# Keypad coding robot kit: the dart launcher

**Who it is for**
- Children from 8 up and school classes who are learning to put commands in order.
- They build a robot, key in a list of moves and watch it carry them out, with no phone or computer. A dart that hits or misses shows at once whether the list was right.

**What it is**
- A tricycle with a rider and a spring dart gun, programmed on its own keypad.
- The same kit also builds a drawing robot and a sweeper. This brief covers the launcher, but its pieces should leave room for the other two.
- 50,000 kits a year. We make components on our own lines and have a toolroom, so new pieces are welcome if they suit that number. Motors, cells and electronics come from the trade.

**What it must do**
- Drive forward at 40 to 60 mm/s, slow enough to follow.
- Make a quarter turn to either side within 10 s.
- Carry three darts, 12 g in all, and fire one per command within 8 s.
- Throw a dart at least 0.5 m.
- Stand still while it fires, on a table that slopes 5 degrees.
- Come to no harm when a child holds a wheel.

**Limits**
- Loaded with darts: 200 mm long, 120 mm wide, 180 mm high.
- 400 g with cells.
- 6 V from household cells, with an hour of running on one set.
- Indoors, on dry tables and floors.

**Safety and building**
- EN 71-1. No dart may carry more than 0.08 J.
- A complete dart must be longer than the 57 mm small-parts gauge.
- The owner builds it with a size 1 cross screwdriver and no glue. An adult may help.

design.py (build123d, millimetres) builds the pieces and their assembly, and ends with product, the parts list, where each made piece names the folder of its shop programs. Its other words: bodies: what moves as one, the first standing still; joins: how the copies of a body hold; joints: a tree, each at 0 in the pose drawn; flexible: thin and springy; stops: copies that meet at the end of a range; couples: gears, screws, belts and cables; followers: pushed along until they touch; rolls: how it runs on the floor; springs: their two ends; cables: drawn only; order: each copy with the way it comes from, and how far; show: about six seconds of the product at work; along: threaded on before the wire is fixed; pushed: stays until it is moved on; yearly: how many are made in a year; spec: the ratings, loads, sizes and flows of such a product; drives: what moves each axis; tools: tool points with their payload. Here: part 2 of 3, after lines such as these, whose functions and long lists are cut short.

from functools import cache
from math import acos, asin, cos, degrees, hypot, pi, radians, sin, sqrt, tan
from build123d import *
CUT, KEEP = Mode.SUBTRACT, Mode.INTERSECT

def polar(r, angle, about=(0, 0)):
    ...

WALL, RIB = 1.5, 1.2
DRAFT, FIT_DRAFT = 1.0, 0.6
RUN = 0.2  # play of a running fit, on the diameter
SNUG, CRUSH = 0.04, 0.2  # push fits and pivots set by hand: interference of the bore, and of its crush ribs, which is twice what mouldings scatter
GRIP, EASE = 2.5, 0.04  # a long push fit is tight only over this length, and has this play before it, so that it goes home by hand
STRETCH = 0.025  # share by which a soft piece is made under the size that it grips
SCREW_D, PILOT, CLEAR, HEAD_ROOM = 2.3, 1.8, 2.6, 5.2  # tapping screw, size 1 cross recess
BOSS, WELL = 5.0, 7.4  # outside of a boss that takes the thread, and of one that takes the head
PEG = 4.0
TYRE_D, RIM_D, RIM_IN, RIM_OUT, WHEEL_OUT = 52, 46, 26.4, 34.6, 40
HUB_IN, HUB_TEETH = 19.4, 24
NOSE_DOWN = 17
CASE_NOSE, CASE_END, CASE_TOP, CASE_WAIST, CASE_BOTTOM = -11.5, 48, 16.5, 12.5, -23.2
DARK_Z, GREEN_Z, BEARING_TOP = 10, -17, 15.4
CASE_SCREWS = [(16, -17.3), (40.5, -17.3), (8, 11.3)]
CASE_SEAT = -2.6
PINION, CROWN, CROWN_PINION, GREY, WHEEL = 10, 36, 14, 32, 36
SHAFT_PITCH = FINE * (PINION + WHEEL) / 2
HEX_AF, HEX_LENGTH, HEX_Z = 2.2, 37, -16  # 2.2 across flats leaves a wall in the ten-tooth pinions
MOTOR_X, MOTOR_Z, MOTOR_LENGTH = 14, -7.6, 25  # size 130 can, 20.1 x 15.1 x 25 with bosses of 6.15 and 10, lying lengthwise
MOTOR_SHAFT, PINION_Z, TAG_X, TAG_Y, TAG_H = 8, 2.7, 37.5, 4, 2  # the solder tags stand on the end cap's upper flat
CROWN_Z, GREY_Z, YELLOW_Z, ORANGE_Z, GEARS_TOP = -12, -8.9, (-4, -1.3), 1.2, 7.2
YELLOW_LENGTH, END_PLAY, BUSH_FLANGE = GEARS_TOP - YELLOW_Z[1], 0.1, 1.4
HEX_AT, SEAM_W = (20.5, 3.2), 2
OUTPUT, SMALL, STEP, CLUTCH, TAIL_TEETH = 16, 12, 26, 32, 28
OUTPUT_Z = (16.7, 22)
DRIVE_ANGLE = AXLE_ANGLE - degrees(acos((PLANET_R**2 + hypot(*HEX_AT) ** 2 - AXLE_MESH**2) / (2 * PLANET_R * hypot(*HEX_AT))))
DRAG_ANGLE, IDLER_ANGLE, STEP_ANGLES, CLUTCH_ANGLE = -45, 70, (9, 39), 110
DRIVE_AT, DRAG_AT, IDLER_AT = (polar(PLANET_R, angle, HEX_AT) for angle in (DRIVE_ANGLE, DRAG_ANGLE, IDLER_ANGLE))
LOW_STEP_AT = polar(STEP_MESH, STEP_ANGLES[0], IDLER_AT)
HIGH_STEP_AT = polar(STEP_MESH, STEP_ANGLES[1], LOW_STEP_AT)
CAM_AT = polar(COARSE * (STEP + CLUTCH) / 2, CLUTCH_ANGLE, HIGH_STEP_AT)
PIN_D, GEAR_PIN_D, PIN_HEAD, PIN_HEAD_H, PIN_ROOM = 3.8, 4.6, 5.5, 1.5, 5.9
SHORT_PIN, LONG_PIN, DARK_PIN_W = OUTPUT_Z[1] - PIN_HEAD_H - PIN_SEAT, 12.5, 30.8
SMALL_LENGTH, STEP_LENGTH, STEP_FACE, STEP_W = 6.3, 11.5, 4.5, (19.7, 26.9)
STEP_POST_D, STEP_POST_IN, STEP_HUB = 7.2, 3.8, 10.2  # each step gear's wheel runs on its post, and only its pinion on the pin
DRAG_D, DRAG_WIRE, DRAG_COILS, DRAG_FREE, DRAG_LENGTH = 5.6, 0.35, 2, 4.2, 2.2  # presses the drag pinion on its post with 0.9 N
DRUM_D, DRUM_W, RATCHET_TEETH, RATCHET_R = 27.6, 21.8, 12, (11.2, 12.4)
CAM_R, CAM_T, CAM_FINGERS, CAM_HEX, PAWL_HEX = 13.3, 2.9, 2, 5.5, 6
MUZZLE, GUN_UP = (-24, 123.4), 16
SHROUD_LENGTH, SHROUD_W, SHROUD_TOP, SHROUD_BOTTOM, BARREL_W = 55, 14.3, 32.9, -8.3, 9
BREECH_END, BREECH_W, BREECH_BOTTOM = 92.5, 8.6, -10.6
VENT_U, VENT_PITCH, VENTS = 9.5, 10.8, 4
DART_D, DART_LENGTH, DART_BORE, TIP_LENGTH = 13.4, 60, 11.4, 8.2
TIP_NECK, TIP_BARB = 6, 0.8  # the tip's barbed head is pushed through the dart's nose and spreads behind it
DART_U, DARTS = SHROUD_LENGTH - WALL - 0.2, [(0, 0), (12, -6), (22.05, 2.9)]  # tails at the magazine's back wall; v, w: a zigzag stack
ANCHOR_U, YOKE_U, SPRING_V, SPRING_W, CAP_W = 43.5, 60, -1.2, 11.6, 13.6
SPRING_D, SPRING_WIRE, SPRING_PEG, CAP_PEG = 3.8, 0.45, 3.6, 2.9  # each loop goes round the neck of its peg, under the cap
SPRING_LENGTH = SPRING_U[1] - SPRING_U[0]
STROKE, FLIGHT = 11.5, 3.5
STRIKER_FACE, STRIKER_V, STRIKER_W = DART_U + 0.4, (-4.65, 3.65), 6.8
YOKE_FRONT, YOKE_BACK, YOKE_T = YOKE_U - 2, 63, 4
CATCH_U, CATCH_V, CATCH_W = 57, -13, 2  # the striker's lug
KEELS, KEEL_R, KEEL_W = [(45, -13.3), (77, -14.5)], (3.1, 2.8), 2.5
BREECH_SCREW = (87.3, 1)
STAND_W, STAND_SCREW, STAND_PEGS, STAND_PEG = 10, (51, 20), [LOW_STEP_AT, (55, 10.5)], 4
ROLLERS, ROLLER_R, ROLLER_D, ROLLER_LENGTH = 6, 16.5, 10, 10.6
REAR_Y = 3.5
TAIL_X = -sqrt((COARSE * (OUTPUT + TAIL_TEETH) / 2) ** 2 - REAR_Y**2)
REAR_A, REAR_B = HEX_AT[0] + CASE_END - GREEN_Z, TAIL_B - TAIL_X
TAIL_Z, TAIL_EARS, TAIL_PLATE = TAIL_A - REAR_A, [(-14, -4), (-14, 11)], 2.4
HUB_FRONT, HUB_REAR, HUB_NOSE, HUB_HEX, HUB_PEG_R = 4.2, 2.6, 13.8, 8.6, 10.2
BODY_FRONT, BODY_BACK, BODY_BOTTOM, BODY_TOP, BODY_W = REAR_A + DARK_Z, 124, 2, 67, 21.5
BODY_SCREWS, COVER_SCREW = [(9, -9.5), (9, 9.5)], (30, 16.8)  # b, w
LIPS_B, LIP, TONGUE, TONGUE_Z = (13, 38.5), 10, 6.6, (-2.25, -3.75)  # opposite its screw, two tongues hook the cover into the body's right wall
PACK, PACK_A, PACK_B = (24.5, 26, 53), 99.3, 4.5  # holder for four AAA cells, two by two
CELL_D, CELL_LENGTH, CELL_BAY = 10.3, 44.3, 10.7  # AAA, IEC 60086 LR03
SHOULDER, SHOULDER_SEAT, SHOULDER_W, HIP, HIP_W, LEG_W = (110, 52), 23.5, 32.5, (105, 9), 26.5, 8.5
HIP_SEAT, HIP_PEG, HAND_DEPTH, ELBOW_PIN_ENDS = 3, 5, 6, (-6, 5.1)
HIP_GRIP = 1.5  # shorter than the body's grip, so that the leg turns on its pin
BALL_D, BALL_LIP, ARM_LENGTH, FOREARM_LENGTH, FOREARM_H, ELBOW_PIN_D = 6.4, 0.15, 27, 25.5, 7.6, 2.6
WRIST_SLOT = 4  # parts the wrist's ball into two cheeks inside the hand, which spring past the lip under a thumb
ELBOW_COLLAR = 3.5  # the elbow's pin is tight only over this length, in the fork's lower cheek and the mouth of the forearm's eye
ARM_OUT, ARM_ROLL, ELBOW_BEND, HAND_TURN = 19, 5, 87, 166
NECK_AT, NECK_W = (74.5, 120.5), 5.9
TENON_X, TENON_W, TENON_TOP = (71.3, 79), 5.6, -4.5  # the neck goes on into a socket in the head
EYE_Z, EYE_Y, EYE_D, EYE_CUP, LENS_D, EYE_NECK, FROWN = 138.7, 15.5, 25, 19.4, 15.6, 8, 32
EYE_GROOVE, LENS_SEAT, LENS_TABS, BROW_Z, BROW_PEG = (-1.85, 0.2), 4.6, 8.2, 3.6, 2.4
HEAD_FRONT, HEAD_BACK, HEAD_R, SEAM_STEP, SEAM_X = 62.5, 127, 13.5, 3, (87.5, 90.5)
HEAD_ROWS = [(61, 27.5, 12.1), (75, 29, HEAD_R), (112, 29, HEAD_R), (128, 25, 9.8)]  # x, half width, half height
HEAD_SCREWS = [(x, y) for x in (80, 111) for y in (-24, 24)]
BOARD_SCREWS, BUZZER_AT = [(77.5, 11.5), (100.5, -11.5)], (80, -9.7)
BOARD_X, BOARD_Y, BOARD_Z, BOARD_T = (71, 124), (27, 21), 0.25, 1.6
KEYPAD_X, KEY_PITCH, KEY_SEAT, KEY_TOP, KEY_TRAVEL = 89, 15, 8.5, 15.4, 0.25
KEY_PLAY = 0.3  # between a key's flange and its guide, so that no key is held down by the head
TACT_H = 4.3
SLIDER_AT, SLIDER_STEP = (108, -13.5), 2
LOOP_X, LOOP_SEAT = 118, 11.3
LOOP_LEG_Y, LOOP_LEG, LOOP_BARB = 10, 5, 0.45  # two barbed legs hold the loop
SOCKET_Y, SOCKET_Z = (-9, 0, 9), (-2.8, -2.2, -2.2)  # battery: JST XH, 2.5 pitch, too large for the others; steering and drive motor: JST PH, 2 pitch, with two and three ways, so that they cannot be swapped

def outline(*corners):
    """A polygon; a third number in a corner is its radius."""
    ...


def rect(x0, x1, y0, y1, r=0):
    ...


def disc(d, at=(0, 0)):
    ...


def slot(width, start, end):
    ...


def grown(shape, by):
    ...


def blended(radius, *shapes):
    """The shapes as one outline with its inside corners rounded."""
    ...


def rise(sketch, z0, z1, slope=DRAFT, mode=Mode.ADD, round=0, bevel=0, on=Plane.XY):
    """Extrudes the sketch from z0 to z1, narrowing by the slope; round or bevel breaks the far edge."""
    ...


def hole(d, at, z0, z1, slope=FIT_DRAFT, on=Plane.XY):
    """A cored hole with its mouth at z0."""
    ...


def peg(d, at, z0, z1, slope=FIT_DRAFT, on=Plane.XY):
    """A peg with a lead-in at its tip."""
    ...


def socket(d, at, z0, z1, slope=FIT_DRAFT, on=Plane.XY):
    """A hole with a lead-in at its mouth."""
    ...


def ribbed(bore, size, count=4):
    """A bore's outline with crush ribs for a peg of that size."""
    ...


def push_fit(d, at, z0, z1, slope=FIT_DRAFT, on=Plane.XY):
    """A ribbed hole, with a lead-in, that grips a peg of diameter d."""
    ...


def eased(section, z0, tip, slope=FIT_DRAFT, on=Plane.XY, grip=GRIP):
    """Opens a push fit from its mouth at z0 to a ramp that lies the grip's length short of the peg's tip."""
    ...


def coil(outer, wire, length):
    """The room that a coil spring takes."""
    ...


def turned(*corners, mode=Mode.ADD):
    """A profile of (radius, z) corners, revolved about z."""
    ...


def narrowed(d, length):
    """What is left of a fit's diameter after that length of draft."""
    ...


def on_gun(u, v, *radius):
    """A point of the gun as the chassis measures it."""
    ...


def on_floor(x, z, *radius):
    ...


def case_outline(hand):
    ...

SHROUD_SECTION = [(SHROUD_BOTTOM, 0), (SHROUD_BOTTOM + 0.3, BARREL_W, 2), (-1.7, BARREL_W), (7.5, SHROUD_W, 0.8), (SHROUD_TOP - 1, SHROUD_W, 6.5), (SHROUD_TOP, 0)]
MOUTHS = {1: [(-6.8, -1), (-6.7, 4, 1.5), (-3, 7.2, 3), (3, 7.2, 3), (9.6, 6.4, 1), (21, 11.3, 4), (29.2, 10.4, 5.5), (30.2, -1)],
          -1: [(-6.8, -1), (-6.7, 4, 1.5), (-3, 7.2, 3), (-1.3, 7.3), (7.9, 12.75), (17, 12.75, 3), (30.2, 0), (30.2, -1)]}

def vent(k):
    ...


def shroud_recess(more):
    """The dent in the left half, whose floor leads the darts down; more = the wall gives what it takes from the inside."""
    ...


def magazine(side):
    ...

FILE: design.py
def shroud_half(side):
    with BuildPart() as half:
        with BuildPart():
            rise(outline(*SHROUD_SECTION), -1, SHROUD_LENGTH + 1, 0, on=Plane.YZ)
            rise(outline((0, -12), (SHROUD_LENGTH, -12), (SHROUD_LENGTH, SHROUD_TOP + 0.3, 5.5), (0, SHROUD_TOP + 0.3)), 0, 15, mode=KEEP)
        rise(outline((50, BREECH_BOTTOM, 1), (86, BREECH_BOTTOM, 3), (BREECH_END, -3, 3), (BREECH_END, 8.8, 3), (50, 8.8, 2)), 0, BREECH_W, round=1.6)
        rise(outline((52, 6, 1.5), (82.5, 6, 1.5), (82.5, 12, 2), (77.5, 17, 2), (52, 17, 1.5)), 0, 5, round=1)
        rise(rect(66, 75, 14.2, 19, 0.8), 5, 4.2, 8, CUT)
        rise(outline((0.4, 31.5, 1), (13.2, 31.5, 1), (12.2, 36.2, 2), (6.5, 39.2, 3), (0.4, 39, 2)), 0, 4.5, round=0.5)  # front sight
        handle = [(11.5, 35), (21.3, 35), (25.7, 38.2), (32.4, 38.2), (35.4, 33.4)]
        rise(blended(1.4, *[slot(3.3, p, q) for p, q in zip(handle, handle[1:])]), 0, 1.7, 0, round=1.2)
        rise(rect(32, 38.6, 31.5, 33.8, 0.4), 0, 2.6, 0)
        with BuildPart():  # lug under the muzzle, with a round stud on its face
            rise(outline((-7.5, 0), (-7.5, 4.5), (-17.3, 4.5, 4), (-17.5, 0)), 0, 12, 0, on=Plane.YZ)
            rise(rect(1.2, 11, -20, -5), 0, 5, mode=KEEP)
            rise(disc(5.4, (-12.8, 0)) & rect(-20, 0, 0, 5), 1.5, -0.2, 0, on=Plane.YZ)
        for (u, v), r in zip(KEELS, KEEL_R):
            rise(outline((u - r, -7.5), (u - r, v - r, r - 0.1), (u + r, v - r, r - 0.1), (u + r, -7.5)), 0, KEEL_W, 0)
        add(magazine(side), mode=CUT)
        rise(outline(*MOUTHS[side]), -1, 2.5, 0, CUT, on=Plane.YZ)
        if side > 0:
            rise(rect(39.5, 60, -8, 2.2), 15, BARREL_W, mode=CUT)  # room for the spring
            add(shroud_recess(0), mode=CUT)
            for k in range(VENTS - 1):  # ribs that the top dart lies on
                u = VENT_U + (k + 0.5) * VENT_PITCH
                with BuildPart():
                    rise(outline((12, 8.2), (12, 5.2), (26.3, 12.7), (26.3, 13.4), (21.9, 13.4)), u - 1, u + 1, 0, on=Plane.YZ)
                    rise(rect(u - 0.65, u + 0.65, 12.2, 27), 14, 4, mode=KEEP)
        else:
            for k in range(VENTS - 1):  # ribs that lead the darts down
                u = VENT_U + (k + 0.5) * VENT_PITCH
                with BuildPart():
                    rise(outline((17, 13.2), (30.4, 0.2), (31.9, 0.2), (31.4, 9), (29.7, 12), (26.5, 13.5)), u - 1, u + 1, 0, on=Plane.YZ)
                    rise(rect(u - 0.7, u + 0.7, 12, 33), 14, 0, FIT_DRAFT, KEEP)
        for k in range(VENTS):
            rise(vent(k), 4, 15, mode=CUT)
        for at, z in (((5.3, 24.6), SHROUD_W), ((52, 23.6), SHROUD_W), ((5, -4), BARREL_W)):  # dummy rivets
            rise(disc(3.2, at), z - 0.4, z + 0.9, 5, round=0.6)
        # Striker's room, with its guides and slots
        rise(outline((SHROUD_LENGTH, -9.1), (85.3, -9.1, 1.5), (91, -2.4, 1.5), (91, 7.3, 1.5), (SHROUD_LENGTH, 7.3)), 0, BREECH_W - WALL, mode=CUT)
        rise(outline((SHROUD_LENGTH + 0.5, 6), (81, 6), (81, 11.4), (76.9, 15.5), (SHROUD_LENGTH + 0.5, 15.5)), 0, 3.2, mode=CUT)
        low, high = STRIKER_V
        rise(rect(SHROUD_LENGTH - 2, SHROUD_LENGTH + 1, low - 0.35, high + 0.35), 0, BREECH_W - WALL, FIT_DRAFT, CUT)
        for v in (low - 0.15 - RIB, high + 0.15):
            rise(rect(SHROUD_LENGTH - 0.5, 84.5, v, v + RIB), BREECH_W - 1.3, 4.2, FIT_DRAFT)
        rise(rect(CATCH_U - FLIGHT - 2, KEELS[1][0] - KEEL_R[1], -12, low), 0, CATCH_W + 0.3, 0, CUT)
        rise(rect(YOKE_FRONT + 0.06, YOKE_BACK + STROKE - 0.06, SPRING_V - YOKE_T / 2 - 0.04, SPRING_V + YOKE_T / 2 + 0.04, 0.4), BREECH_W + 1, BREECH_W - 2, 0, CUT)
        spring_peg((ANCHOR_U, SPRING_V), BARREL_W - 0.3, 1)
        hole(CLEAR, KEELS[0], 0, KEEL_W, 0)
        push_fit(3, KEELS[1], KEEL_W, 0)
    return half.part


def spring_peg(at, root, way):
    neck = SPRING_W - SPRING_D / 2 - 0.1
    rise(disc(SPRING_PEG, at), root * way, neck * way, FIT_DRAFT)
    peg(CAP_PEG, at, neck * way, (CAP_W + 2.8) * way)


SHROUD_PEGS = [(5, 35.3), (6.3, -12.8)]


def make_left_shroud():
    with BuildPart() as shroud:
        add(shroud_half(1))
        rise(disc(BOSS, BREECH_SCREW), BREECH_W - 1.3, 0)
        socket(PILOT, BREECH_SCREW, 0, 7.3)
        for at in SHROUD_PEGS:
            push_fit(3.4, at, 0, 2.9)
    return shroud.part


def make_right_shroud():
    with BuildPart() as shroud:
        add(shroud_half(-1))
        u, v = BREECH_SCREW
        rise(disc(WELL - 0.4, BREECH_SCREW) + rect(u, BREECH_END - 1, v - 2.8, v + 2.8), BREECH_W - 1.3, 0, FIT_DRAFT)
        hole(4.9, BREECH_SCREW, BREECH_W, 1.8)
        hole(CLEAR, BREECH_SCREW, 0, 1.8, 0)
        for at in SHROUD_PEGS:
            peg(3.4, at, 0, -2.6)
        mirror(about=Plane.XY, mode=Mode.REPLACE)
    return shroud.part


def make_striker():
    """It bridges the yoke: its head is thrown by the yoke's front, and its heel catches on the yoke's back."""
    (low, high), head, heel = STRIKER_V, YOKE_FRONT - 0.03, YOKE_BACK + FLIGHT + 0.04
    shape = outline((STRIKER_FACE, low, 0.6), (head, low), (head, high - 2), (heel, high - 2), (heel, low, 0.3), (heel + 4, low, 0.6), (heel + 4, high, 0.6), (STRIKER_FACE, high, 0.6))
    with BuildPart() as striker:
        for way in (-1, 1):
            rise(shape, 0, STRIKER_W * way, FIT_DRAFT)
        lug = [(CATCH_U - 2.6, low + 0.2), (CATCH_U, -9.5), (CATCH_U, CATCH_V, 0.3), (CATCH_U + 2.4, CATCH_V, 0.6), (CATCH_U + 2.4, low - 1.6), (head - 0.1, low - 0.3), (head - 0.1, low + 0.2)]
        rise(outline(*lug), -CATCH_W, CATCH_W, 0)  # for the cam
        rise(outline((59.5, high - 0.2), (59.5, 15, 1), (65, 15, 1), (69, 11, 1), (69, high - 0.2)), -CATCH_W, CATCH_W, 0)  # a fin in the hump gives it weight
    return striker.part


def make_spring_yoke():
    """Its spur stops the cam while the robot drives forward, so that the cam cannot nudge the striker and the dart."""
    spur = CATCH_U + 3.4
    with BuildPart() as yoke:
        for way in (-1, 1):
            rise(rect(YOKE_FRONT, YOKE_BACK, SPRING_V - YOKE_T / 2, SPRING_V + YOKE_T / 2, 0.6), 0, BREECH_W * way, FIT_DRAFT)
            spring_peg((YOKE_U, SPRING_V), BREECH_W - 0.1, way)
        rise(outline((spur - 2, SPRING_V), (spur - 2, -4.4), (spur, -6.4), (spur, CATCH_V + 0.3, 0.6), (spur + 2.2, CATCH_V + 0.3, 0.3), (YOKE_BACK, SPRING_V)), -CATCH_W, CATCH_W, 0)
    return yoke.part


def make_spring():
    return coil(SPRING_D, SPRING_WIRE, SPRING_LENGTH)


def make_spring_cap():
    with BuildPart() as cap:
        turned((0.8, 0), (2.8, 0, 0.3), (2.8, 1.4, 1), (2.2, 3.8, 0.4), (0.8, 3.8))
        push_fit(narrowed(CAP_PEG, SPRING_D + 0.2), (0, 0), 0, 2.8)
    return cap.part


def make_dart():
    """Open tail at x = 0; the striker hits its rim."""
    r, bore, nose = DART_D / 2, DART_BORE / 2, -DART_LENGTH
    with BuildPart() as dart:
        revolve(outline((0, bore), (0, r - 0.3), (-0.3, r), (nose, r, 0.4), (nose, TIP_NECK / 2 + 0.4), (nose + 0.4, TIP_NECK / 2), (nose + WALL, TIP_NECK / 2),
                        (nose + WALL, narrowed(DART_BORE, DART_LENGTH - WALL) / 2, 0.5)), Axis.X)
    return dart.part


def make_dart_tip():
    neck = TIP_NECK / 2
    with BuildPart() as tip:
        turned((0, -5.5), (neck - 0.6, -5.5, 0.5), (neck + TIP_BARB, -WALL - 1), (neck + TIP_BARB, -WALL), (neck, -WALL), (neck, 0), (5.85, 0), (5.95, TIP_LENGTH - 2, 2), (6.4, TIP_LENGTH - 1),
               (6.4, TIP_LENGTH, 0.4), (3.9, TIP_LENGTH, 0.3), (3.7, 2), (0, 2))
    return tip.part


STAND_TOP, STAND_LOW = HEX_AT[1] + CASE_TOP, HEX_AT[1] + CASE_WAIST - 3


def stand_outlines():
    """Of the stand's body, and of the hip that leads out to its leg."""
    return (outline(on_gun(37, -8.4, 2), on_gun(45.5, -31, 5), on_gun(51, -38, 6), (42.5, 30.7, 2), (42.5, STAND_LOW), (59, STAND_LOW), (59, STAND_TOP + 1, 2), on_gun(81, -28, 4), on_gun(81, -10.7, 2),
                    on_gun(72.5, -10.7, 2), on_gun(67, -14, 2), on_gun(53, -14, 2), on_gun(48.5, -8.4, 2)),
            outline((39, 36, 3), (39, STAND_LOW), (57.8, STAND_LOW), (57.4, 32, 4)))


def stand_half(leg):
    """leg: how far out the plate lies that straddles the gearbox. The walls stand on the gearbox's top."""
    (body, hip), top, low = stand_outlines(), STAND_TOP, STAND_LOW
    with BuildPart() as stand:
        rise(body, 0, STAND_W, round=0.9)
        rise(hip, STAND_W - WALL, leg + WALL)
        rise(grown(body, -WALL), 0, STAND_W - WALL, mode=CUT)
        rise(grown(hip, -WALL), STAND_W - WALL, leg, mode=CUT)
        rise(rect(38.6, 45, low - 1, 37), 0, STAND_W - WALL, mode=CUT)  # open in front, back to a rib that stands on the gearbox
        rise(rect(35, 39.3, low - 1, 32.5), STAND_W - WALL, leg, FIT_DRAFT, CUT)
        rise(rect(42.5, 42.5 + WALL, low, 31.5), leg + 0.2, 0, FIT_DRAFT)
        rise(Pos(*HEX_AT) * grown(case_outline(1), 0.05), 0, leg, mode=CUT)
        rise(blended(1.5, outline((39.5, top + 2), (39.5, 6.5, 3), (57.3, 6.5, 3), (57.3, top + 2)), disc(STEP_HUB + 0.6, LOW_STEP_AT), disc(PEG + 2 * WALL + 0.4, STAND_PEGS[1])), leg, leg + WALL, 0)
        rise(outline(on_gun(35, -4), on_gun(35, -12), on_gun(40.3, -12), on_gun(52, -18), on_gun(68, -18), on_gun(79.9, -15), on_gun(79.9, -4)), 0, STAND_W - WALL - 0.15, 2, CUT)  # open under the gun
        rise(outline(on_gun(38, -19), on_gun(42, -29), on_gun(46.8, -28.2), on_gun(43.5, -18)), 0, 4.5, 3, CUT)  # window
        rise(outline(on_gun(54.5, -34), on_gun(54.5, -39), on_gun(66, -39), on_gun(66, -34)), 0, CAM_T / 2 + 0.5, 0, CUT)  # the cam's fingers dip into the floor
        with Locations((*CAM_AT, 2.9)):
            Cone(4.9, 5, STAND_W - 3.9, align=(Align.CENTER, Align.CENTER, Align.MIN))
        peg(4.6, on_gun(*KEELS[1]), STAND_W - 1, KEEL_W + 0.05)
        peg(3, on_gun(*KEELS[1]), KEEL_W + 0.1, 0.2)
        hole(5, on_gun(51.7, -30), STAND_W, STAND_W - 0.5, 30)
        for at in STAND_PEGS:
            rise(disc(PEG + 2 * WALL, at), leg + 1, leg + STAND_PEG + 0.2)
            push_fit(PEG, at, leg, leg + STAND_PEG + 0.2)
    return stand.part


LEFT_LEG, RIGHT_LEG = SEAM_W + DARK_Z, -SEAM_W - GREEN_Z


def make_left_stand():
    with BuildPart() as stand:
        add(stand_half(LEFT_LEG))
        for at, top, face in ((on_gun(*KEELS[0]), STAND_W - 1, KEEL_W), (STAND_SCREW, LEFT_LEG + 0.5, 0)):
            rise(disc(BOSS, at), top, face)
            socket(PILOT, at, face, 8.5)
        hole(5, on_gun(*KEELS[0]), STAND_W, STAND_W - 0.5, 30)
        socket(7 + RUN, CAM_AT, STAND_W, 2.9)
        posts = (LOW_STEP_AT, HIGH_STEP_AT)
        rise(blended(1, *[disc(STEP_HUB, at) for at in posts], slot(2.4, *posts)), LEFT_LEG + WALL, STEP_W[0] - 0.4)  # collars and web
        rise(slot(STEP_POST_D + 0.2, HIGH_STEP_AT, polar(1.2, STEP_ANGLES[1], HIGH_STEP_AT)), STEP_W[0] - 0.4, STEP_W[1] - 0.4, FIT_DRAFT)
        for at, w in zip(posts, STEP_W):
            head = w + STEP_LENGTH - PIN_HEAD_H
            peg(STEP_POST_D, at, w - 0.4, w + STEP_POST_IN)
            push_fit(narrowed(GEAR_PIN_D, head - w - STEP_POST_IN), at, w + STEP_POST_IN, head - LONG_PIN)
            eased(disc(narrowed(GEAR_PIN_D, head - w - STEP_POST_IN) + EASE, at), w + STEP_POST_IN, head - LONG_PIN)
        hole(4.4, HIGH_STEP_AT, LEFT_LEG, STEP_W[1] - 4.5)
        push_fit(PEG, LOW_STEP_AT, LEFT_LEG, LEFT_LEG + STAND_PEG + 0.2)
    return stand.part


def make_right_stand():
    with BuildPart() as stand:
        add(stand_half(RIGHT_LEG))
        rise(outline((34.8, 18.7), (35.2, 23, 3), (38.5, 32, 1), (41, 32), (41, 18.7)), RIGHT_LEG, RIGHT_LEG + WALL, 0)
        rise(outline(on_gun(39.2, -12.6), on_gun(40.9, -17.2), on_gun(43.5, -16), on_gun(42.5, -12.6)), STAND_W - 1, KEEL_W + 0.2, FIT_DRAFT)  # web between the upper well and the wall
        for at, top, face in ((on_gun(*KEELS[0]), STAND_W, KEEL_W), (STAND_SCREW, RIGHT_LEG + WALL, 0)):
            rise(disc(WELL, at), top - 1, face, FIT_DRAFT)
            hole(HEAD_ROOM - 0.2, at, top, face + 1.8)
            hole(CLEAR, at, face, face + 1.8, 0)
        socket(5 + RUN, CAM_AT, 2.9, STAND_W)
        mirror(about=Plane.XY, mode=Mode.REPLACE)
    return stand.part


# Body: a tub for the cells, open at the back
BODY_SEAM = [(BODY_BACK, -5), (BODY_BACK, 56), (113, 68.1), (113, 80), (140, 80), (140, -5)]


@cache
def body_room():
    low, high, front, w, c = BODY_BOTTOM + 1.7, BODY_TOP - 1.7, BODY_FRONT + WALL + 0.2, BODY_W - WALL, 1.8
    with BuildPart() as room:
        for way in (-1, 1):
            rise(outline((front, -10), (135, -10), (135, 75), (108.3, 75), (front, 54.5)), 0, w * way, 0, bevel=2.2)
        section = outline((low, c - w), (low + c, -w), (high - c, -w), (high, c - w), (high, w - c), (high - c, w), (low + c, w), (low, w - c))
        rise(section, BODY_BACK + 1, BODY_FRONT, FIT_DRAFT, KEEP, on=Plane.YZ)
    return room.part


def make_body():
    x, z = NECK_AT
    (front, back), chin, crown = TENON_X, EYE_Z - HEAD_R, EYE_Z + TENON_TOP
    neck = outline(on_floor(x - 4.5, 110.5, 1), on_floor(x - 4.5, 117.5, 1), on_floor(front, 119, 1), on_floor(front, chin), on_floor(front + 0.1, crown, 0.8), on_floor(back - 0.1, crown, 0.8),
                   on_floor(back, chin), on_floor(back, 110.5, 1))
    with BuildPart() as body:
        for way in (-1, 1):
            rise(outline((BODY_FRONT, BODY_BOTTOM, 3), (130, BODY_BOTTOM, 3), (130, BODY_TOP, 3), (102, BODY_TOP, 3), (BODY_FRONT, 55, 3)), 0, BODY_W * way, FIT_DRAFT, bevel=2.5)
            rise(neck, 0, NECK_W * way, FIT_DRAFT)
            rise(outline(on_floor(front - 1, chin - 1), on_floor(front - 1, crown + 1), on_floor(back + 1, crown + 1), on_floor(back + 1, chin - 1)), NECK_W * way, TENON_W * way, 0, CUT)
            rise(outline(*[on_floor(*at, 0.5) for at in ((front + 2.1, z + 3), (front + 2.1, crown - 2), (back - 2.1, crown - 2), (back - 2.1, z + 3))]), NECK_W * way, 1.2 * way, mode=CUT)
            rise(outline(on_floor(x - 3.2, 111.8), on_floor(x - 3.2, 116.8), on_floor(x + 2.2, 116.8), on_floor(x + 1, 111.8)), NECK_W * way, 1.2 * way, mode=CUT)
            rise(outline((101.5, 44, 2), (101.5, 56.5, 2), (105.5, 63.5, 2), (113, 63.5, 2), (120.5, 55.5, 2), (120.5, 44, 2)), (BODY_W - 0.1) * way, (BODY_W + 0.8) * way, 30)
            rise(rect(100, 122, 57.3, 58.3), (BODY_W + 0.8) * way, (BODY_W + 0.3) * way, 20, CUT)
            rise(disc(13.5, SHOULDER), BODY_W * way, SHOULDER_SEAT * way, 5, round=0.6)
            push_fit(PEG, SHOULDER, SHOULDER_SEAT * way, 19 * way)
            rise(disc(7.6, HIP), (BODY_W - 0.1) * way, HIP_W * way, 2)
            push_fit(PIN_D, HIP, HIP_W * way, (HIP_W - 5.4) * way)
            eased(disc(PIN_D + EASE, HIP), HIP_W * way, (HIP_W - HIP_PEG) * way)
        for at in BODY_SCREWS:  # flat pads on the gearbox
            rise(disc(8, at), BODY_FRONT + 1, BODY_FRONT, 0, on=Plane.YZ)
        rise(outline(*BODY_SEAM), -30, 30, 0, CUT)
        add(body_room(), mode=CUT)
        hole(PILOT, on_floor(*NECK_AT), -NECK_W, NECK_W, 0)
        # Ribs that seat the cell holder, and the cover's boss
        inside = BODY_FRONT + WALL
        for way in (-1, 1):
            rise(rect(15, 48, way * 7, way * (7 + RIB)), inside, PACK_A, 0, on=Plane.YZ)
            for b in (16, 42):
                rise(rect(b, b + WALL, way * (PACK[1] / 2 + 0.1), way * (BODY_W - 1)), inside, 112, FIT_DRAFT, on=Plane.YZ)
            rise(rect(BODY_BOTTOM + 1, PACK_B, way * 4, way * (4 + WALL)), inside, 112, FIT_DRAFT, on=Plane.YZ)
        rise(slot(5, COVER_SCREW, (COVER_SCREW[0], BODY_W - 3.2)), inside, BODY_BACK, FIT_DRAFT, on=Plane.YZ)
        for b in LIPS_B:
            rise(rect(BODY_BACK + TONGUE_Z[1] - 0.3, BODY_BACK + TONGUE_Z[0] + 0.12, b - TONGUE / 2 - 0.3, b + TONGUE / 2 + 0.3), -BODY_W, -BODY_W + 2, 0, CUT)
        socket(PILOT, COVER_SCREW, BODY_BACK, BODY_BACK - 10, on=Plane.YZ)
        for at in BODY_SCREWS:
            hole(CLEAR, at, inside + 1, BODY_FRONT, 0, Plane.YZ)
    return body.part


COVER_SEAM = [(-5, 0), (56, 0), (68.1, -11), (80, -11), (80, -30), (-5, -30)]  # b, and z behind the body
COVER_SEAT, KEEPER_D, KEEPER_T = 2.4, 4.5, 0.5  # a fibre washer on its thread keeps the cover's screw captive


def make_cover():
    face = rect(-BODY_W + 0.3, BODY_W - 0.3, BODY_BOTTOM + 0.2, BODY_TOP + 0.3, 2.5)
    b, w = COVER_SCREW
    with BuildPart() as cover:
        rise(face, -11, 7, FIT_DRAFT)
        with BuildPart(mode=CUT):
            rise(grown(face, -WALL), -11, 7, FIT_DRAFT)
            rise(outline((0, -12), (0, 1.2), (60.4, 4.6, 1.5), (66.5, -12)), -25, 25, 0, KEEP, on=Plane.YZ)
        rise(outline(*COVER_SEAM), -25, 25, 0, CUT, on=Plane.YZ)
        for way in (-1, 1):
            for middle in LIPS_B:  # lips that locate it in the body, and ribs that hold the cells' holder
                rise(rect(way * 18.1, way * 19.9, middle - LIP / 2, middle + LIP / 2), 7, TONGUE_Z[way > 0], FIT_DRAFT)
            rise(rect(way * 11.4, way * 12.7, 12, 52), 7, PACK_A + PACK[0] - BODY_BACK + 0.05, FIT_DRAFT)
        rise(rect(-4, 4, PACK_B + PACK[2] + 0.1, PACK_B + PACK[2] + 1.6), 7, -4, FIT_DRAFT)
        for middle in LIPS_B:
            rise(rect(19, BODY_W - 0.4, middle - TONGUE / 2, middle + TONGUE / 2, 0.5), *TONGUE_Z, 0)
        rise(slot(WELL - 0.4, (-w, b), (-w - 0.5, b)), 7, 0, FIT_DRAFT)
        rise(outline((0, -12), (0, 2.7), (61.5, 6.2, 3), (67.4, -10), (67.4, -12)), -25, 25, 0, KEEP, on=Plane.YZ)
        hole(HEAD_ROOM - 0.3, (-w, b), 6, COVER_SEAT)
        hole(CLEAR, (-w, b), 0, COVER_SEAT, 0)
        hole(KEEPER_D + RUN, (-w, b), 0, KEEPER_T, 0)
        rise(rect(-17.8, -9, 52.7, 59.7, 0.8), 7, 3, 0, CUT)  # window for the battery's lead, 1.3 larger than its plug
    return cover.part


CELL_PLACES = [(x, y) for x in (5.6, PACK[0] - 5.6) for y in (-6, 6)]


def make_cell_holder():
    low = (PACK[2] - CELL_LENGTH) / 2
    with BuildPart() as holder:
        rise(rect(0, PACK[0], -PACK[1] / 2, PACK[1] / 2, 0.8), 0, PACK[2], 0)
        for x, y in CELL_PLACES:
            hole(CELL_BAY, (x, y), low, low + CELL_LENGTH, 0)
            rise(rect(x, x + (-7 if x < PACK[0] / 2 else 7), y - 4.8, y + 4.8), low, low + CELL_LENGTH, 0, CUT)
        rise(rect(10.5, PACK[0] - 10.5, -PACK[1] / 2, -2), low + 2, low + CELL_LENGTH - 2, 0, CUT)
    return holder.part


def make_cell():
    with BuildPart() as cell:
        r = CELL_D / 2
        turned((0, 0), (r - 0.4, 0), (r, 0.5), (r, 42.6), (r - 0.4, 43.1), (1.85, 43.1), (1.85, CELL_LENGTH), (0, CELL_LENGTH))
    return cell.part


# Limbs
def ball(x, turn=180):
    with Locations((x, 0, 0)):
        Sphere(BALL_D / 2, rotation=(0, 0, turn))


def ball_seat(face):
    """A seat round the origin. The ball snaps in past a lip and is gripped by a crush ring at its waist; the mouth widens toward z = face."""
    way, lip, ring = face / abs(face), BALL_D / 2 - BALL_LIP, (BALL_D - CRUSH) / 2
    with BuildPart(mode=Mode.PRIVATE) as seat:
        Sphere((BALL_D - SNUG) / 2)
        turned((ring, 0), (ring + 0.3, -0.35), (ring + 0.3, 0.35), mode=CUT)
    add(seat.part, mode=CUT)
    turned((0, 0.5 * way), (lip, 0.5 * way), (lip, 1.4 * way), (lip + 1.2 * (abs(face) - 1.4), face), (0, face), mode=CUT)


def make_shoulder_stud():
    """Along x, from the face that lies on the body."""
    with BuildPart() as stud:
        revolve(outline((-4, 0), (-4, 1.7), (-3.7, PEG / 2 - 0.04), (0, PEG / 2), (0, 3.2), (0.1, 5.5), (1.3, 5.5, 0.5), (1.7, 1.9, 0.6), (8, 1.9), (8, 0)), Axis.X)
        centre = SHOULDER_W - SHOULDER_SEAT
        ball(centre)
        for way in (-1, 1):
            rise(slot(1.3, (centre - 4.5, 0), (centre + 4, 0)), 3.5 * way, 0, FIT_DRAFT, CUT)  # slit
    return stud.part


def make_left_upper_arm():
    """From the shoulder's ball along x, z outward; the elbow's pin comes from +y, which is below."""
    muscle, gap, fork = (14.4, 0), FOREARM_H / 2 + 0.15, 6.2
    shell = blended(0.6, disc(16.2), rect(0, muscle[0], -5.3, 5.3), disc(14.4, muscle))
    with BuildPart() as arm:
        rise(shell, 0, 6.2, round=2.2)
        rise(shell, 0, -4.3)
        rise(disc(16.2), 0, 8.3, round=2.2)
        rise(disc(9.2, muscle), 5.8, 7.1, 10, round=0.5)
        with BuildPart():  # fork
            for way in (-1, 1):
                for z in (-5, 5):
                    rise(rect(17, ARM_LENGTH + 6, way * gap, way * fork), 0, z, FIT_DRAFT)
            with BuildPart(mode=KEEP):
                for way in (-1, 1):
                    rise(slot(8.4, (12, 0), (ARM_LENGTH, 0)), 0, way * (fork + 0.1), 0, bevel=0.8, on=Plane.XZ)
        rise(grown(shell, -WALL), -4.3, 4.7, mode=CUT, round=0.7)
        hole(12.8, (0, 0), 4, 6.8, DRAFT)
        rise(disc(9.2), 6.9, -2, FIT_DRAFT)
        ball_seat(-2)
        rise(rect(-1.2, 1.2, -2.8, 2.8, 0.4), 8.3, 1, mode=CUT)
        rise(rect(-1.5, 1.5, -4.2, 4.2, 0.4), 8.3, 7.7, 5, CUT)
        push_fit(ELBOW_PIN_D, (ARM_LENGTH, 0), -fork - 0.1, ELBOW_PIN_ENDS[1] + 0.1, 0, Plane.XZ)
    return arm.part


def make_right_upper_arm():
    with BuildPart() as arm:
        add(make_left_upper_arm())
        mirror(about=Plane.XZ, mode=Mode.REPLACE)
    return arm.part


def make_elbow_pin():
    """Its shank slides in on the tips of the ribs, and its collar grips."""
    tail, tip = ELBOW_PIN_ENDS
    with BuildPart() as pin:
        for d, end in ((ELBOW_PIN_D, tail), (ELBOW_PIN_D, tail + ELBOW_COLLAR), (ELBOW_PIN_D - CRUSH, tip)):
            peg(d, (0, 0), tail + ELBOW_COLLAR / 2, end, 0, Plane.YZ)
    return pin.part


def make_forearm():
    half, wrist = FOREARM_H / 2, FOREARM_LENGTH - 9.5
    with BuildPart() as arm:
        bar = outline((-4.1, -4.1, 3.2), (wrist + 3.9, -3.7, 3.4), (wrist + 3.9, 3.7, 3.4), (-4.1, 4.1, 3.2))
        jaw = [(-3, 1.6), (-4.9, 1.6), (-5.4, 2.7, 0.8), (-8.6, 2.7, 1.6), (-8.6, 0.8), (-6, 1.1, 0.8)]
        for way in (-1, 1):
            rise(bar, 0, half * way, round=0.7)
            rise(outline(*jaw, *[(x, -y, *r) for x, y, *r in jaw[::-1]]), 0, 2.9 * way, 0)  # clip for the sweeper build
        rise(disc(7, (wrist, 0)), half - 0.5, half + 0.9, 5, round=1)
        rise(disc(3.4), wrist + 3, FOREARM_LENGTH, 0, on=Plane.YZ)
        ball(FOREARM_LENGTH, turn=0)
        root = FOREARM_LENGTH - BALL_D / 2 + WALL
        for way in (-1, 1):
            rise(slot(WRIST_SLOT, (root + WRIST_SLOT / 2, 0), (root + BALL_D, 0)), half * way, 0, FIT_DRAFT, CUT)
        rise(rect(3, wrist + 2.3, -2.3, 2.3, 1.5), -half, half - WALL, mode=CUT)
        push_fit(ELBOW_PIN_D, (0, 0), -half, half, 0)
    return arm.part

def make_hand():
    """The palm faces +x; z = 0 is the centre of the wrist's ball."""
    knuckles = [polar(10, 58 * way) for way in (-1, 1)]
    with BuildPart() as hand:
        rise(blended(0.6, disc(16), outline((3, -7), (8.8, -3), (8.8, 3), (3, 7)), *[disc(5.8, at) for at in knuckles]), -HAND_DEPTH, 2.5, round=0.5)
        for way, at in zip((-1, 1), knuckles):
            rise(slot(2.4, polar(2.6, 35 * way, at), polar(4.4, 35 * way, at)), -HAND_DEPTH, -1.6, round=0.5)  # finger
            hole(3, at, -HAND_DEPTH, 1)
            rise(slot(0.7, polar(-1.6, 90, at), polar(1.6, 90, at)), 2.5, 2.15, 20, CUT)  # crease
        ball_seat(2.5)
        hole(4, (0, 0), -HAND_DEPTH, -2, DRAFT)
        rise(disc(13) - disc(9.4), -HAND_DEPTH, -0.3, mode=CUT)
    return hand.part


def make_left_leg():
    """Measured as the chassis is; z = 0 lies on the body's hip boss."""
    thigh, knee, ankle, foot, toe, face = (99.7, 13.4), (86.7, 17.5), (63.8, 4), (63, -4), (60.4, -4), LEG_W - 0.8
    shape = blended(2, disc(20.6, thigh), outline((87, 24.9), (99.5, 23.6), (99.5, 9), (87, 12)), disc(15, knee), outline((79.7, 21), (63.5, 3), (70, -3.5), (82.7, 4.5), (89, 13)),
                    disc(15.4, foot), outline((63, -11.6), (74.7, -10.2), (74.7, 1), (63, 1)))
    with BuildPart() as leg:
        rise(shape, 0, face, round=1.6)
        for at, d in (((101, 12), 14), (knee, 10.6), ((68.2, -2.2), 7)):
            rise(disc(d, at), face - 0.4, LEG_W, 10, round=0.4)
        hole(1.3, ankle, face, 0, DRAFT)  # crease
        rise(slot(0.9, ankle, (65.7, 1.3)), face, face - 0.35, 20, CUT)
        rise(grown(shape, -WALL), 0, face - WALL, mode=CUT)
        rise(disc(8.4, HIP), face - 1, 0, FIT_DRAFT)
        hole(PIN_ROOM, HIP, LEG_W, HIP_SEAT)
        push_fit(PIN_D, HIP, HIP_SEAT, 0, 0)
        eased(disc(PIN_D + EASE, HIP), HIP_SEAT, 0, 0, grip=HIP_GRIP)
        rise(disc(7.4, toe), face - 1, 2.5, FIT_DRAFT)
        socket(4.6, toe, face, 2.5)  # for the sweeper build
    return leg.part


def make_hip_pin():
    with BuildPart() as pin:
        rise(disc(PIN_HEAD), 0, PIN_HEAD_H, 0, round=0.5)
        rise(disc(PIN_D), 0, -HIP_SEAT, 0)
        peg(PIN_D, (0, 0), -HIP_SEAT, -HIP_SEAT - HIP_PEG)
    return pin.part


def make_right_leg():
    with BuildPart() as leg:
        add(make_left_leg())
        mirror(about=Plane.XY, mode=Mode.REPLACE)
    return leg.part


# Head
HEAD_SEAM = [(50, 0), (SEAM_X[0], 0), (SEAM_X[1], SEAM_STEP), (145, SEAM_STEP)]


@cache
def head_body(inset):
    """The head's skin, or what lies that far inside it."""
    with BuildPart() as body:
        sections = []
        for x, y, z in HEAD_ROWS:
            y, z = y - inset, z - inset
            sections.append((Plane.YZ.offset(x) * outline((-y, -z, z), (y, -z, z), (y, z, z - SEAM_STEP), (-y, z, z - SEAM_STEP))).face())
        loft(sections, ruled=True)
        front, back = HEAD_FRONT + inset, HEAD_BACK - inset
        rise(outline((front, 0), (front + 0.3, -16), (back - 1.5, -16), (back, SEAM_STEP), (back - 1, 16), (front + 0.3, 16)), -35, 35, 0, KEEP, on=Plane.XZ)
        with BuildPart(mode=CUT):  # ramp between the eyes
            rise(outline((60, 9.4 - inset), (79, HEAD_R + 0.2 - inset), (79, 16), (60, 16)), -20, 20, 0, on=Plane.XZ)
            rise(rect(55, 85, -15 - inset, 15 + inset), 16, 5, 3, KEEP)
        for way in (-1, 1):
            with BuildPart(mode=CUT):  # a groove on each side of it
                rise(outline((60, 8 - inset), (82, 13 - inset), (82, 16), (60, 16)), -20, 20, 0, on=Plane.XZ)
                rise(rect(55, 78.5 + inset, way * (12.9 - inset), way * (16.4 + inset)), 16, 5, 3, KEEP)
    return body.part


def key_outline():
    """A direction key, about its switch, pointing to +x."""
    return outline((-4.6, -6.6, 0.8), (6.5, -2.1, 1), (6.5, 2.1, 1), (-4.6, 6.6, 0.8))


def centre_key_outline():
    return rect(-6.3, 6.3, -6.6, 6.6, 0.8)


KEY_PLACES = [Pos(KEYPAD_X, 0) * Rot(0, 0, 90 * k) * Pos(KEY_PITCH, 0) for k in range(4)]


def key_holes():
    return [place * grown(key_outline(), 0.25) for place in KEY_PLACES] + [Pos(KEYPAD_X, 0) * grown(centre_key_outline(), 0.25)]


def make_head_top():
    board = BOARD_Z + BOARD_T
    with BuildPart() as top:
        add(head_body(0))
        add(head_body(WALL), mode=CUT)
        rise(outline(*HEAD_SEAM, (145, -30), (50, -30)), -35, 35, 0, CUT, on=Plane.XZ)
        with BuildPart():  # key guides and bosses
            for shape in key_holes():
                rise(grown(shape, RIB), 14, KEY_SEAT + KEY_PLAY)
            for x, y in HEAD_SCREWS:
                rise(slot(BOSS + 0.2, (x, y), (x, 1.2 * y)), 14, SEAM_STEP, FIT_DRAFT)
                rise(disc(BOSS - 0.4, (x, y)), SEAM_STEP, board, 0)
            for at in BOARD_SCREWS:
                rise(disc(BOSS + 0.2, at), 14, board, FIT_DRAFT)
            rise(rect(LOOP_X - 3.2, LOOP_X + 3.2, -13.5, 13.5, 1), 14, LOOP_SEAT - WALL)
            for way in (-1, 1):
                rise(rect(LOOP_X - 2.9, LOOP_X + 2.9, way * LOOP_LEG_Y, way * (LOOP_LEG_Y + 1.8)), LOOP_SEAT - 1, LOOP_SEAT - LOOP_LEG)
            add(head_body(WALL / 2), mode=KEEP)
        for shape in key_holes():
            rise(shape, KEY_SEAT, 15, FIT_DRAFT, CUT)
        for at in HEAD_SCREWS + BOARD_SCREWS:
            socket(PILOT, at, board, 10.1)
        rise(rect(LOOP_X - 2.15, LOOP_X + 2.15, -12.3, 12.3), 14, LOOP_SEAT, mode=CUT)
        for way in (-1, 1):
            rise(rect(LOOP_X - 1.7, LOOP_X + 1.7, way * (LOOP_LEG_Y - 2), way * LOOP_LEG_Y), LOOP_SEAT, LOOP_SEAT - WALL, 0, CUT)
            hole(EYE_NECK, (EYE_Y * way, 0), HEAD_FRONT - 1, HEAD_FRONT + 2, 0, Plane.YZ)
        x, y = SLIDER_AT
        rise(rect(x - 2.35, x + 2.35, y - 2.4 - SLIDER_STEP, y + 2.4 + SLIDER_STEP), 14, 11, 0, CUT)
    return top.part


HEAD_SEAT = -2.6


def make_head_base():
    x, z = NECK_AT[0], NECK_AT[1] - EYE_Z
    neck = rect(TENON_X[0] - 0.03, TENON_X[1] + 0.03, -TENON_W - 0.15, TENON_W + 0.15)
    with BuildPart() as base:
        add(head_body(0))
        for way in (-1, 1):
            with BuildPart():  # lugs on the neck
                rise(outline((x - 3.7, -12), (x - 3.4, z - 3.4, 3), (x + 3.4, z - 3.4, 3), (x + 3.7, -12)), way * 5, way * 10, 0, on=Plane.XZ)
                rise(rect(x - 5, x + 5, -way * (NECK_W - 0.08), -way * (NECK_W + 2.1)), -12, z - 4, FIT_DRAFT, KEEP)
        rise(rect(87.5, 89, -10, 10), -HEAD_R + 0.5, -HEAD_R - 1.9, 0)  # foot on the body
        add(head_body(WALL), mode=CUT)
        rise(outline(*HEAD_SEAM, (145, 30), (50, 30)), -35, 35, 0, CUT, on=Plane.XZ)
        with BuildPart():
            for at in HEAD_SCREWS:
                rise(slot(WELL + 0.2, at, (at[0], 1.2 * at[1])), -14, 0, FIT_DRAFT)
                rise(disc(6, at), 0, BOARD_Z, 0)
            rise(rect(KEYPAD_X - 0.75, KEYPAD_X + 0.75, -5, 5), -14, BOARD_Z, FIT_DRAFT)  # backs the board under the keys
            rise(grown(neck, 2), -14, TENON_TOP)  # the neck's socket, and ribs that spread its load
            for way in (-1, 1):
                rise(rect(HEAD_FRONT, 104, way * (TENON_W + 0.5), way * (TENON_W + 0.5 + WALL)), -14, TENON_TOP - 0.5, FIT_DRAFT)
            add(head_body(WALL / 2), mode=KEEP)
        rise(neck, -HEAD_R, TENON_TOP, FIT_DRAFT, CUT)
        for at in HEAD_SCREWS:
            hole(HEAD_ROOM - 0.1, at, -14, HEAD_SEAT)
            hole(CLEAR, at, BOARD_Z, HEAD_SEAT, 0)
        for way in (-1, 1):
            hole(EYE_NECK, (EYE_Y * way, 0), HEAD_FRONT - 1, HEAD_FRONT + 2, 0, Plane.YZ)
        hole(CLEAR, (x, z), -10, -5, 0, Plane.XZ)
        for k in range(3):  # sound holes
            hole(1.8, (BUZZER_AT[0] + 3 * k, BUZZER_AT[1] - 2), -HEAD_R - 1, -HEAD_R + 2, 0)
        rise(rect(HEAD_BACK - 3.5, HEAD_BACK + 2, -13.5, 13.5), SEAM_STEP, -6.5, 2, CUT)  # window for the plugs
    return base.part


def key(shape, tip):
    stem = BOARD_Z + BOARD_T + TACT_H
    with BuildPart() as cap:
        rise(shape, KEY_SEAT, KEY_TOP, FIT_DRAFT)
        rise(outline((-7, KEY_TOP + 1), (-7, KEY_TOP), (-2, KEY_TOP), (8, tip), (8, KEY_TOP + 1)), -8, 8, 0, CUT, on=Plane.XZ)
        rise(grown(shape, 0.9), KEY_SEAT, KEY_SEAT - 1, 0)
        with BuildPart(mode=CUT):
            rise(grown(shape, -RIB), KEY_SEAT - 1, KEY_TOP - WALL)
            rise(outline((-7, KEY_TOP), (-2, KEY_TOP - WALL), (8, tip - WALL), (8, KEY_TOP)), -8, 8, 0, CUT, on=Plane.XZ)
        rise(disc(3), KEY_TOP - WALL, stem)
    return cap.part


def make_direction_key():
    return key(key_outline(), KEY_TOP - 1.5)


def make_centre_key():
    return key(centre_key_outline(), KEY_TOP)


def make_slider():
    with BuildPart() as slider:
        rise(rect(-3.6, 3.6, -1, 1) + rect(-1.6, 1.6, -4.4, 4.4), HEAD_R + 0.2, HEAD_R + 2, 2, bevel=0.3)
        rise(rect(-2.05, 2.05, -2.05, 2.05), HEAD_R + 0.2, 7.5, FIT_DRAFT)
        rise(rect(-2.05, 2.05, -2.05, 2.05), HEAD_R + 0.2, HEAD_R + 1.2, 0)
        rise(ribbed(rect(-1, 1, -1, 1), 2), 7.5, 10.4, 0, CUT)
    return slider.part


def make_loop():
    """x across the head, y up from its seat."""
    with BuildPart() as loop:
        for way in (-1, 1):
            rise(outline((-12.1, 0), (12.1, 0), (12.1, 6, 1), (9.5, 8.6, 1), (-9.5, 8.6, 1), (-12.1, 6, 1)), 0, 2 * way, 2, bevel=0.4)
            inner, outer, catch = LOOP_LEG_Y - 1.15, LOOP_LEG_Y - 0.05, -LOOP_LEG - 0.05
            leg = [(inner, 0.3), (outer, 0.3), (outer, catch), (outer + LOOP_BARB + 0.1, catch), (outer - 0.3, catch - 1.6), (inner, catch - 1.6)]
            rise(outline(*[(x * way, y) for x, y in leg]), -1.5, 1.5, 0)
        rise(rect(-6.3, 6.3, 1.3, 6, 0.3), -2, 2, 0, CUT)
    return loop.part


# Eyes: z forward from the head's face
def make_eye_holder():
    """A crush ring on its neck is pinched between the halves of the head."""
    cup, lens, neck, (flange, back) = EYE_CUP / 2, LENS_D / 2, (EYE_NECK + SNUG) / 2, EYE_GROOVE
    with BuildPart() as holder:
        turned((2.8, -3), (5.5, -3), (5.5, flange), (neck, flange), (neck, -1), ((EYE_NECK + CRUSH) / 2, -0.8), (neck, -0.6), (neck, back), (cup + 0.04, back), (cup - 0.04, 7.3, 0.4),
               (lens - 0.5, 7.3), (lens - 0.55, 1.5), (2.75, 1.5))
        push_fit(LENS_D, (0, 0), 7.3, LENS_SEAT, on=Plane.XY.rotated((0, 0, 45)))
        rise(rect(-LENS_TABS - 0.1, LENS_TABS + 0.1, -2.1, 2.1), 7.3, LENS_SEAT, 0, CUT)  # notches that clock the lens
    return holder.part


def make_eye_ring():
    cup = EYE_CUP * (1 - STRETCH) / 2
    with BuildPart() as ring:
        turned((cup + 0.04, EYE_GROOVE[1]), (EYE_D / 2, EYE_GROOVE[1]), (EYE_D / 2 - 0.1, 7, 1.4), (cup - 0.04, 7))
        hole(BROW_PEG, (0, BROW_Z), -EYE_D / 2 - 1, -cup + 0.3, 0, Plane.XZ)
    return ring.part


def make_reflector():
    with BuildPart() as reflector:
        turned((2.6, 1.5), (4.4, 1.5), (7.15, 3.5), (7.15, LENS_SEAT), (6.2, LENS_SEAT), (2.6, 2.5))
    return reflector.part


def make_lens():
    with BuildPart() as lens:
        rise(disc(narrowed(LENS_D, 1.3)), 6, LENS_SEAT, FIT_DRAFT)
        rise(rect(-LENS_TABS, LENS_TABS, -2, 2), 6, LENS_SEAT, 0)
        with BuildPart():
            for k in range(-4, 5):
                rise(outline((1.6 * k - 0.7, 5.9), (1.6 * k + 0.7, 5.9), (1.6 * k + 0.15, 6.5), (1.6 * k - 0.15, 6.5)), -8, 8, 0, on=Plane.XZ)
            rise(disc(LENS_D - 0.6), 5.9, 6.6, 0, KEEP)
    return lens.part


def make_brow():
    half = [(5, 13.3), (8.1, 10.3), (10.2, 12.5), (6.3, 16.5)]
    with BuildPart() as brow:
        shape = outline(*[(x, y, 0.4) for x, y in half], *[(-x, y, 0.4) for x, y in half[::-1]])
        for end in (0.3, 6.9):
            rise(shape, BROW_Z, end)
        rise(disc(4, (0, BROW_Z)), -13.5, -EYE_D / 2, 0, on=Plane.XZ)
        peg(BROW_PEG + CRUSH, (0, BROW_Z), -EYE_D / 2, -EYE_CUP / 2 - 0.2, 0, Plane.XZ)
    return brow.part


# Electrics
def board_outline():
    (front, back), (wide, narrow) = BOARD_X, BOARD_Y
    half = [(front - 2, 7), (front, 9), (front, 24), (76, wide), (113, wide), (back, narrow)]
    return [*[(x, -y) for x, y in half], *half[::-1]]


def make_board():
    with BuildPart() as board:
        rise(outline(*board_outline()), 0, BOARD_T, 0)
        for at in HEAD_SCREWS + BOARD_SCREWS:
            hole(2.7, at, 0, BOARD_T, 0)
    return board.part


def make_tact_switch():
    with BuildPart() as switch:
        rise(rect(-3, 3, -3, 3), 0, 3.5, 0)
        hole(3.6, (0, 0), 3.5, 2 - KEY_TRAVEL, 0)
    return switch.part


def make_tact_plunger():
    with BuildPart() as plunger:
        rise(disc(3.5), 2, TACT_H, 0)
    return plunger.part


def make_mode_switch():
    with BuildPart() as switch:
        rise(rect(-2.2, 2.2, -6.5, 6.5), 0, 4.5, 0)
        rise(rect(-1.05, 1.05, -1 - SLIDER_STEP, 1 + SLIDER_STEP), 4.5, 1.5, 0, CUT)
    return switch.part


def make_mode_knob():
    with BuildPart() as knob:
        rise(rect(-1, 1, -1, 1), 1.5, 8.5, 0)
    return knob.part


def make_lamp():
    with BuildPart() as lamp:
        turned((0, 0), (1.9, 0), (1.9, 1), (1.5, 1), (1.5, 5.16, 1.45), (0, 5.16))
        rise(rect(-1.5, 1.5, -0.25, 0.25), 0, -4, 0)
    return lamp.part


def make_socket(ways):
    """JST S2B-PH-K or S3B-PH-K, hanging under the board with its mouth at x = 0."""
    with BuildPart() as housing:
        rise(rect(-7.6, 0, -ways - 0.95, ways + 0.95), 0, -4.8, 0)
        rise(rect(-5, 0, -ways - 0.4, ways + 0.4), -0.7, -4.2, 0, CUT)
        rise(rect(-5, 0, -0.6, 0.6), -4.2, -4.8, 0, CUT)  # keyway
    return housing.part


def make_plug(ways):
    """JST PHR-2 or PHR-3."""
    with BuildPart() as plug:
        rise(rect(-5, 0, -ways - 0.42, ways + 0.42), -0.68, -4.22, 0)
        rise(rect(0, 2, -ways - 0.9, ways + 0.9), -0.4, -4.7, 0)
        rise(rect(-4, 0, -0.5, 0.5), -4.2, -4.7, 0)
    return plug.part


def make_battery_socket():
    """JST S2B-XH-A-1, hanging under the board with its mouth at x = 0."""
    with BuildPart() as housing:
        rise(rect(-7, 0, -3.7, 3.7), 0, -6.1, 0)
        rise(rect(-5.5, 0, -2.95, 2.95), -0.9, -5.1, 0, CUT)
        rise(rect(-5.5, 0, -1.6, 1.6), -5.1, -6.1, 0, CUT)  # keyway
    return housing.part


def make_battery_plug():
    """JST XHP-2."""
    with BuildPart() as plug:
        rise(rect(-5.5, 0, -2.97, 2.97), -0.88, -5.12, 0)
        rise(rect(0, 2, -3.65, 3.65), -0.3, -6, 0)
        rise(rect(-4.5, 0, -1.5, 1.5), -5.1, -5.9, 0)
    return plug.part


def make_screw(length):
    with BuildPart() as screw:
        r = SCREW_D / 2
        turned((0, -length), (0.25, -length), (r, 1.84 - length), (r, 0), (2.2, 0), (2.2, 1.1), (1.45, 1.9), (0, 1.9))
        rise(rect(-1.1, 1.1, -0.25, 0.25) + rect(-0.25, 0.25, -1.1, 1.1), 1.9, 0.9, 0, CUT)
    return screw.part


def make_short_screw():
    return make_screw(8)


def make_long_screw():
    return make_screw(12)


def make_washer():
    with BuildPart() as washer:
        rise(disc(7) - disc(3.2), 0, 0.5, 0)
    return washer.part


def make_keeper():
    with BuildPart() as washer:
        rise(disc(KEEPER_D) - disc(SCREW_D - 0.08), 0, KEEPER_T, 0)
    return washer.part


# Where the pieces lie
def at_plane(origin, x, z):
    return Plane(origin, x_dir=x, z_dir=z).location


def spun(place, at, z, turn):
    return place * Pos(*at, z) * Rot(0, 0, turn)


def meshed(turn, teeth, other, toward):
    """How a gear of other teeth stands when it lies in the direction toward from one that is turned so far."""
    return (toward + 180 - 180 / other - (turn - toward) * teeth / other) % (360 / other)


def bearing(at):
    return degrees(acos(at[0] / hypot(*at)))


FLIP = Rot(180, 0, 0)
CHASSIS = Pos(0, 0, TYRE_D / 2) * Rot(0, -NOSE_DOWN, 0)
SIDE = CHASSIS * Rot(90, 0, 0)
FRONT = SIDE * Pos(*HEX_AT, SEAM_W)
REAR = CHASSIS * at_plane((REAR_A, REAR_Y, REAR_B), (0, 0, 1), (1, 0, 0))
TAIL = REAR * Pos(TAIL_X, REAR_Y, TAIL_Z)
GUN = Pos(MUZZLE[0], 0, MUZZLE[1]) * Rot(0, GUN_UP, 0) * Rot(90, 0, 0)
COVER = CHASSIS * at_plane((BODY_BACK, 0, 0), (0, 1, 0), (1, 0, 0))
HOLDER = CHASSIS * Pos(PACK_A, 0, PACK_B)
HEAD = Pos(0, 0, EYE_Z)
BOARD_TOP = HEAD * Pos(0, 0, BOARD_Z + BOARD_T)
SIDES = (1, -1)  # left, right

WHEEL_TURN = 35
DRIVE_TURN = meshed(WHEEL_TURN, HUB_TEETH, SMALL, bearing(DRIVE_AT))
OUTPUT_TURNS = meshed(DRIVE_TURN, SMALL, OUTPUT, DRIVE_ANGLE + 180), meshed(0, TAIL_TEETH, OUTPUT, bearing((TAIL_X, REAR_Y)) + 180)
DRAG_TURN, IDLER_TURN = (meshed(OUTPUT_TURNS[0], OUTPUT, SMALL, angle) for angle in (DRAG_ANGLE, IDLER_ANGLE))
LOW_STEP_TURN = meshed(IDLER_TURN, SMALL, STEP, STEP_ANGLES[0])
HIGH_STEP_TURN = meshed(LOW_STEP_TURN, SMALL, STEP, STEP_ANGLES[1])
CLUTCH_TURN = meshed(HIGH_STEP_TURN, STEP, CLUTCH, CLUTCH_ANGLE)
CAM_TURN = CLUTCH_TURN + 3 * 360 / RATCHET_TEETH


def gear_train(case, hand, turn):
    """The places of all that lies in one gearbox."""
    shaft, down = (0, -SHAFT_PITCH * hand), -90 * hand
    second = meshed(turn, WHEEL, PINION, down)
    first = meshed(second, WHEEL, PINION, -down)
    grey = meshed(first, WHEEL, PINION, down)
    crown = meshed(grey, GREY, CROWN_PINION, -down)
    motor = case * at_plane((MOTOR_X, 0, MOTOR_Z), (0, -1, 0), (-1, 0, 0))
    return {"case": case, "motor": motor, "pinion": spun(motor, (0, 0), PINION_Z, -90 - crown * CROWN / PINION), "front holder": motor * Rot(0, 180, 0), "rear holder": motor * Pos(0, 0, -MOTOR_LENGTH),
            "crown": spun(case, (0, 0), CROWN_Z, crown), "grey": spun(case, shaft, GREY_Z, grey), "first": spun(case, (0, 0), YELLOW_Z[0], first), "second": spun(case, shaft, YELLOW_Z[1], second),
            "orange": spun(case, (0, 0), ORANGE_Z, turn), "output": spun(case, (0, 0), 0, turn), "hex": spun(case, (0, 0), HEX_Z, turn), "bush": spun(case, (0, 0), GREEN_Z + WALL + END_PLAY, turn),
            "round": spun(case, shaft, GREEN_Z + WALL, 0), "screws": [case * Pos(x, y * hand, CASE_SEAT) * FLIP for x, y in CASE_SCREWS]}


TRAINS = gear_train(FRONT, 1, OUTPUT_TURNS[0]), gear_train(REAR, -1, OUTPUT_TURNS[1])
WHEELS = [SIDE * Rot(0, 0, WHEEL_TURN) * flip for flip in (Rot(0, 0, 0), FLIP)]
SMALL_W = SEAM_W + OUTPUT_Z[1] - SMALL_LENGTH
ROLLER_PLACES = [TAIL * Rot(0, 0, 180 + k * 360 / ROLLERS) * Pos(ROLLER_R, 0, 0) for k in range(ROLLERS)]
DRAG_SEAT = SIDE * Pos(*DRAG_AT, SEAM_W + OUTPUT_Z[1] + 0.3 - DRAG_LENGTH)
DART_PLACES = [GUN * Pos(DART_U, *at) for at in DARTS]
ARMS = [CHASSIS * Pos(SHOULDER[0], -SHOULDER_W * s, SHOULDER[1]) * Rot(0, 0, 180 + ARM_OUT * s) * Rot(-(90 + ARM_ROLL) * s, 0, 0) for s in SIDES]
ELBOWS = [arm * Pos(ARM_LENGTH, 0, 0) * Rot(90 * s, 0, 0) for arm, s in zip(ARMS, SIDES)]
FOREARMS = [elbow * Rot(0, 0, -ELBOW_BEND * s) for elbow, s in zip(ELBOWS, SIDES)]
HANDS = [Pos((arm * Pos(FOREARM_LENGTH, 0, 0)).position) * Rot(90 * s, 0, 0) * Rot(0, 0, HAND_TURN * s) for arm, s in zip(FOREARMS, SIDES)]
EYES = [HEAD * at_plane((HEAD_FRONT, -EYE_Y * s, 0), (0, -1, 0), (-1, 0, 0)) * Rot(0, 0, FROWN * s) for s in SIDES]
SWITCH_PLACES = [*KEY_PLACES, Pos(KEYPAD_X, 0)]
SOCKETS = [HEAD * Pos(BOARD_X[1], y, BOARD_Z) for y in SOCKET_Y]
TAIL_END = TAIL * Pos(0, 0, HUB_REAR + 0.2)
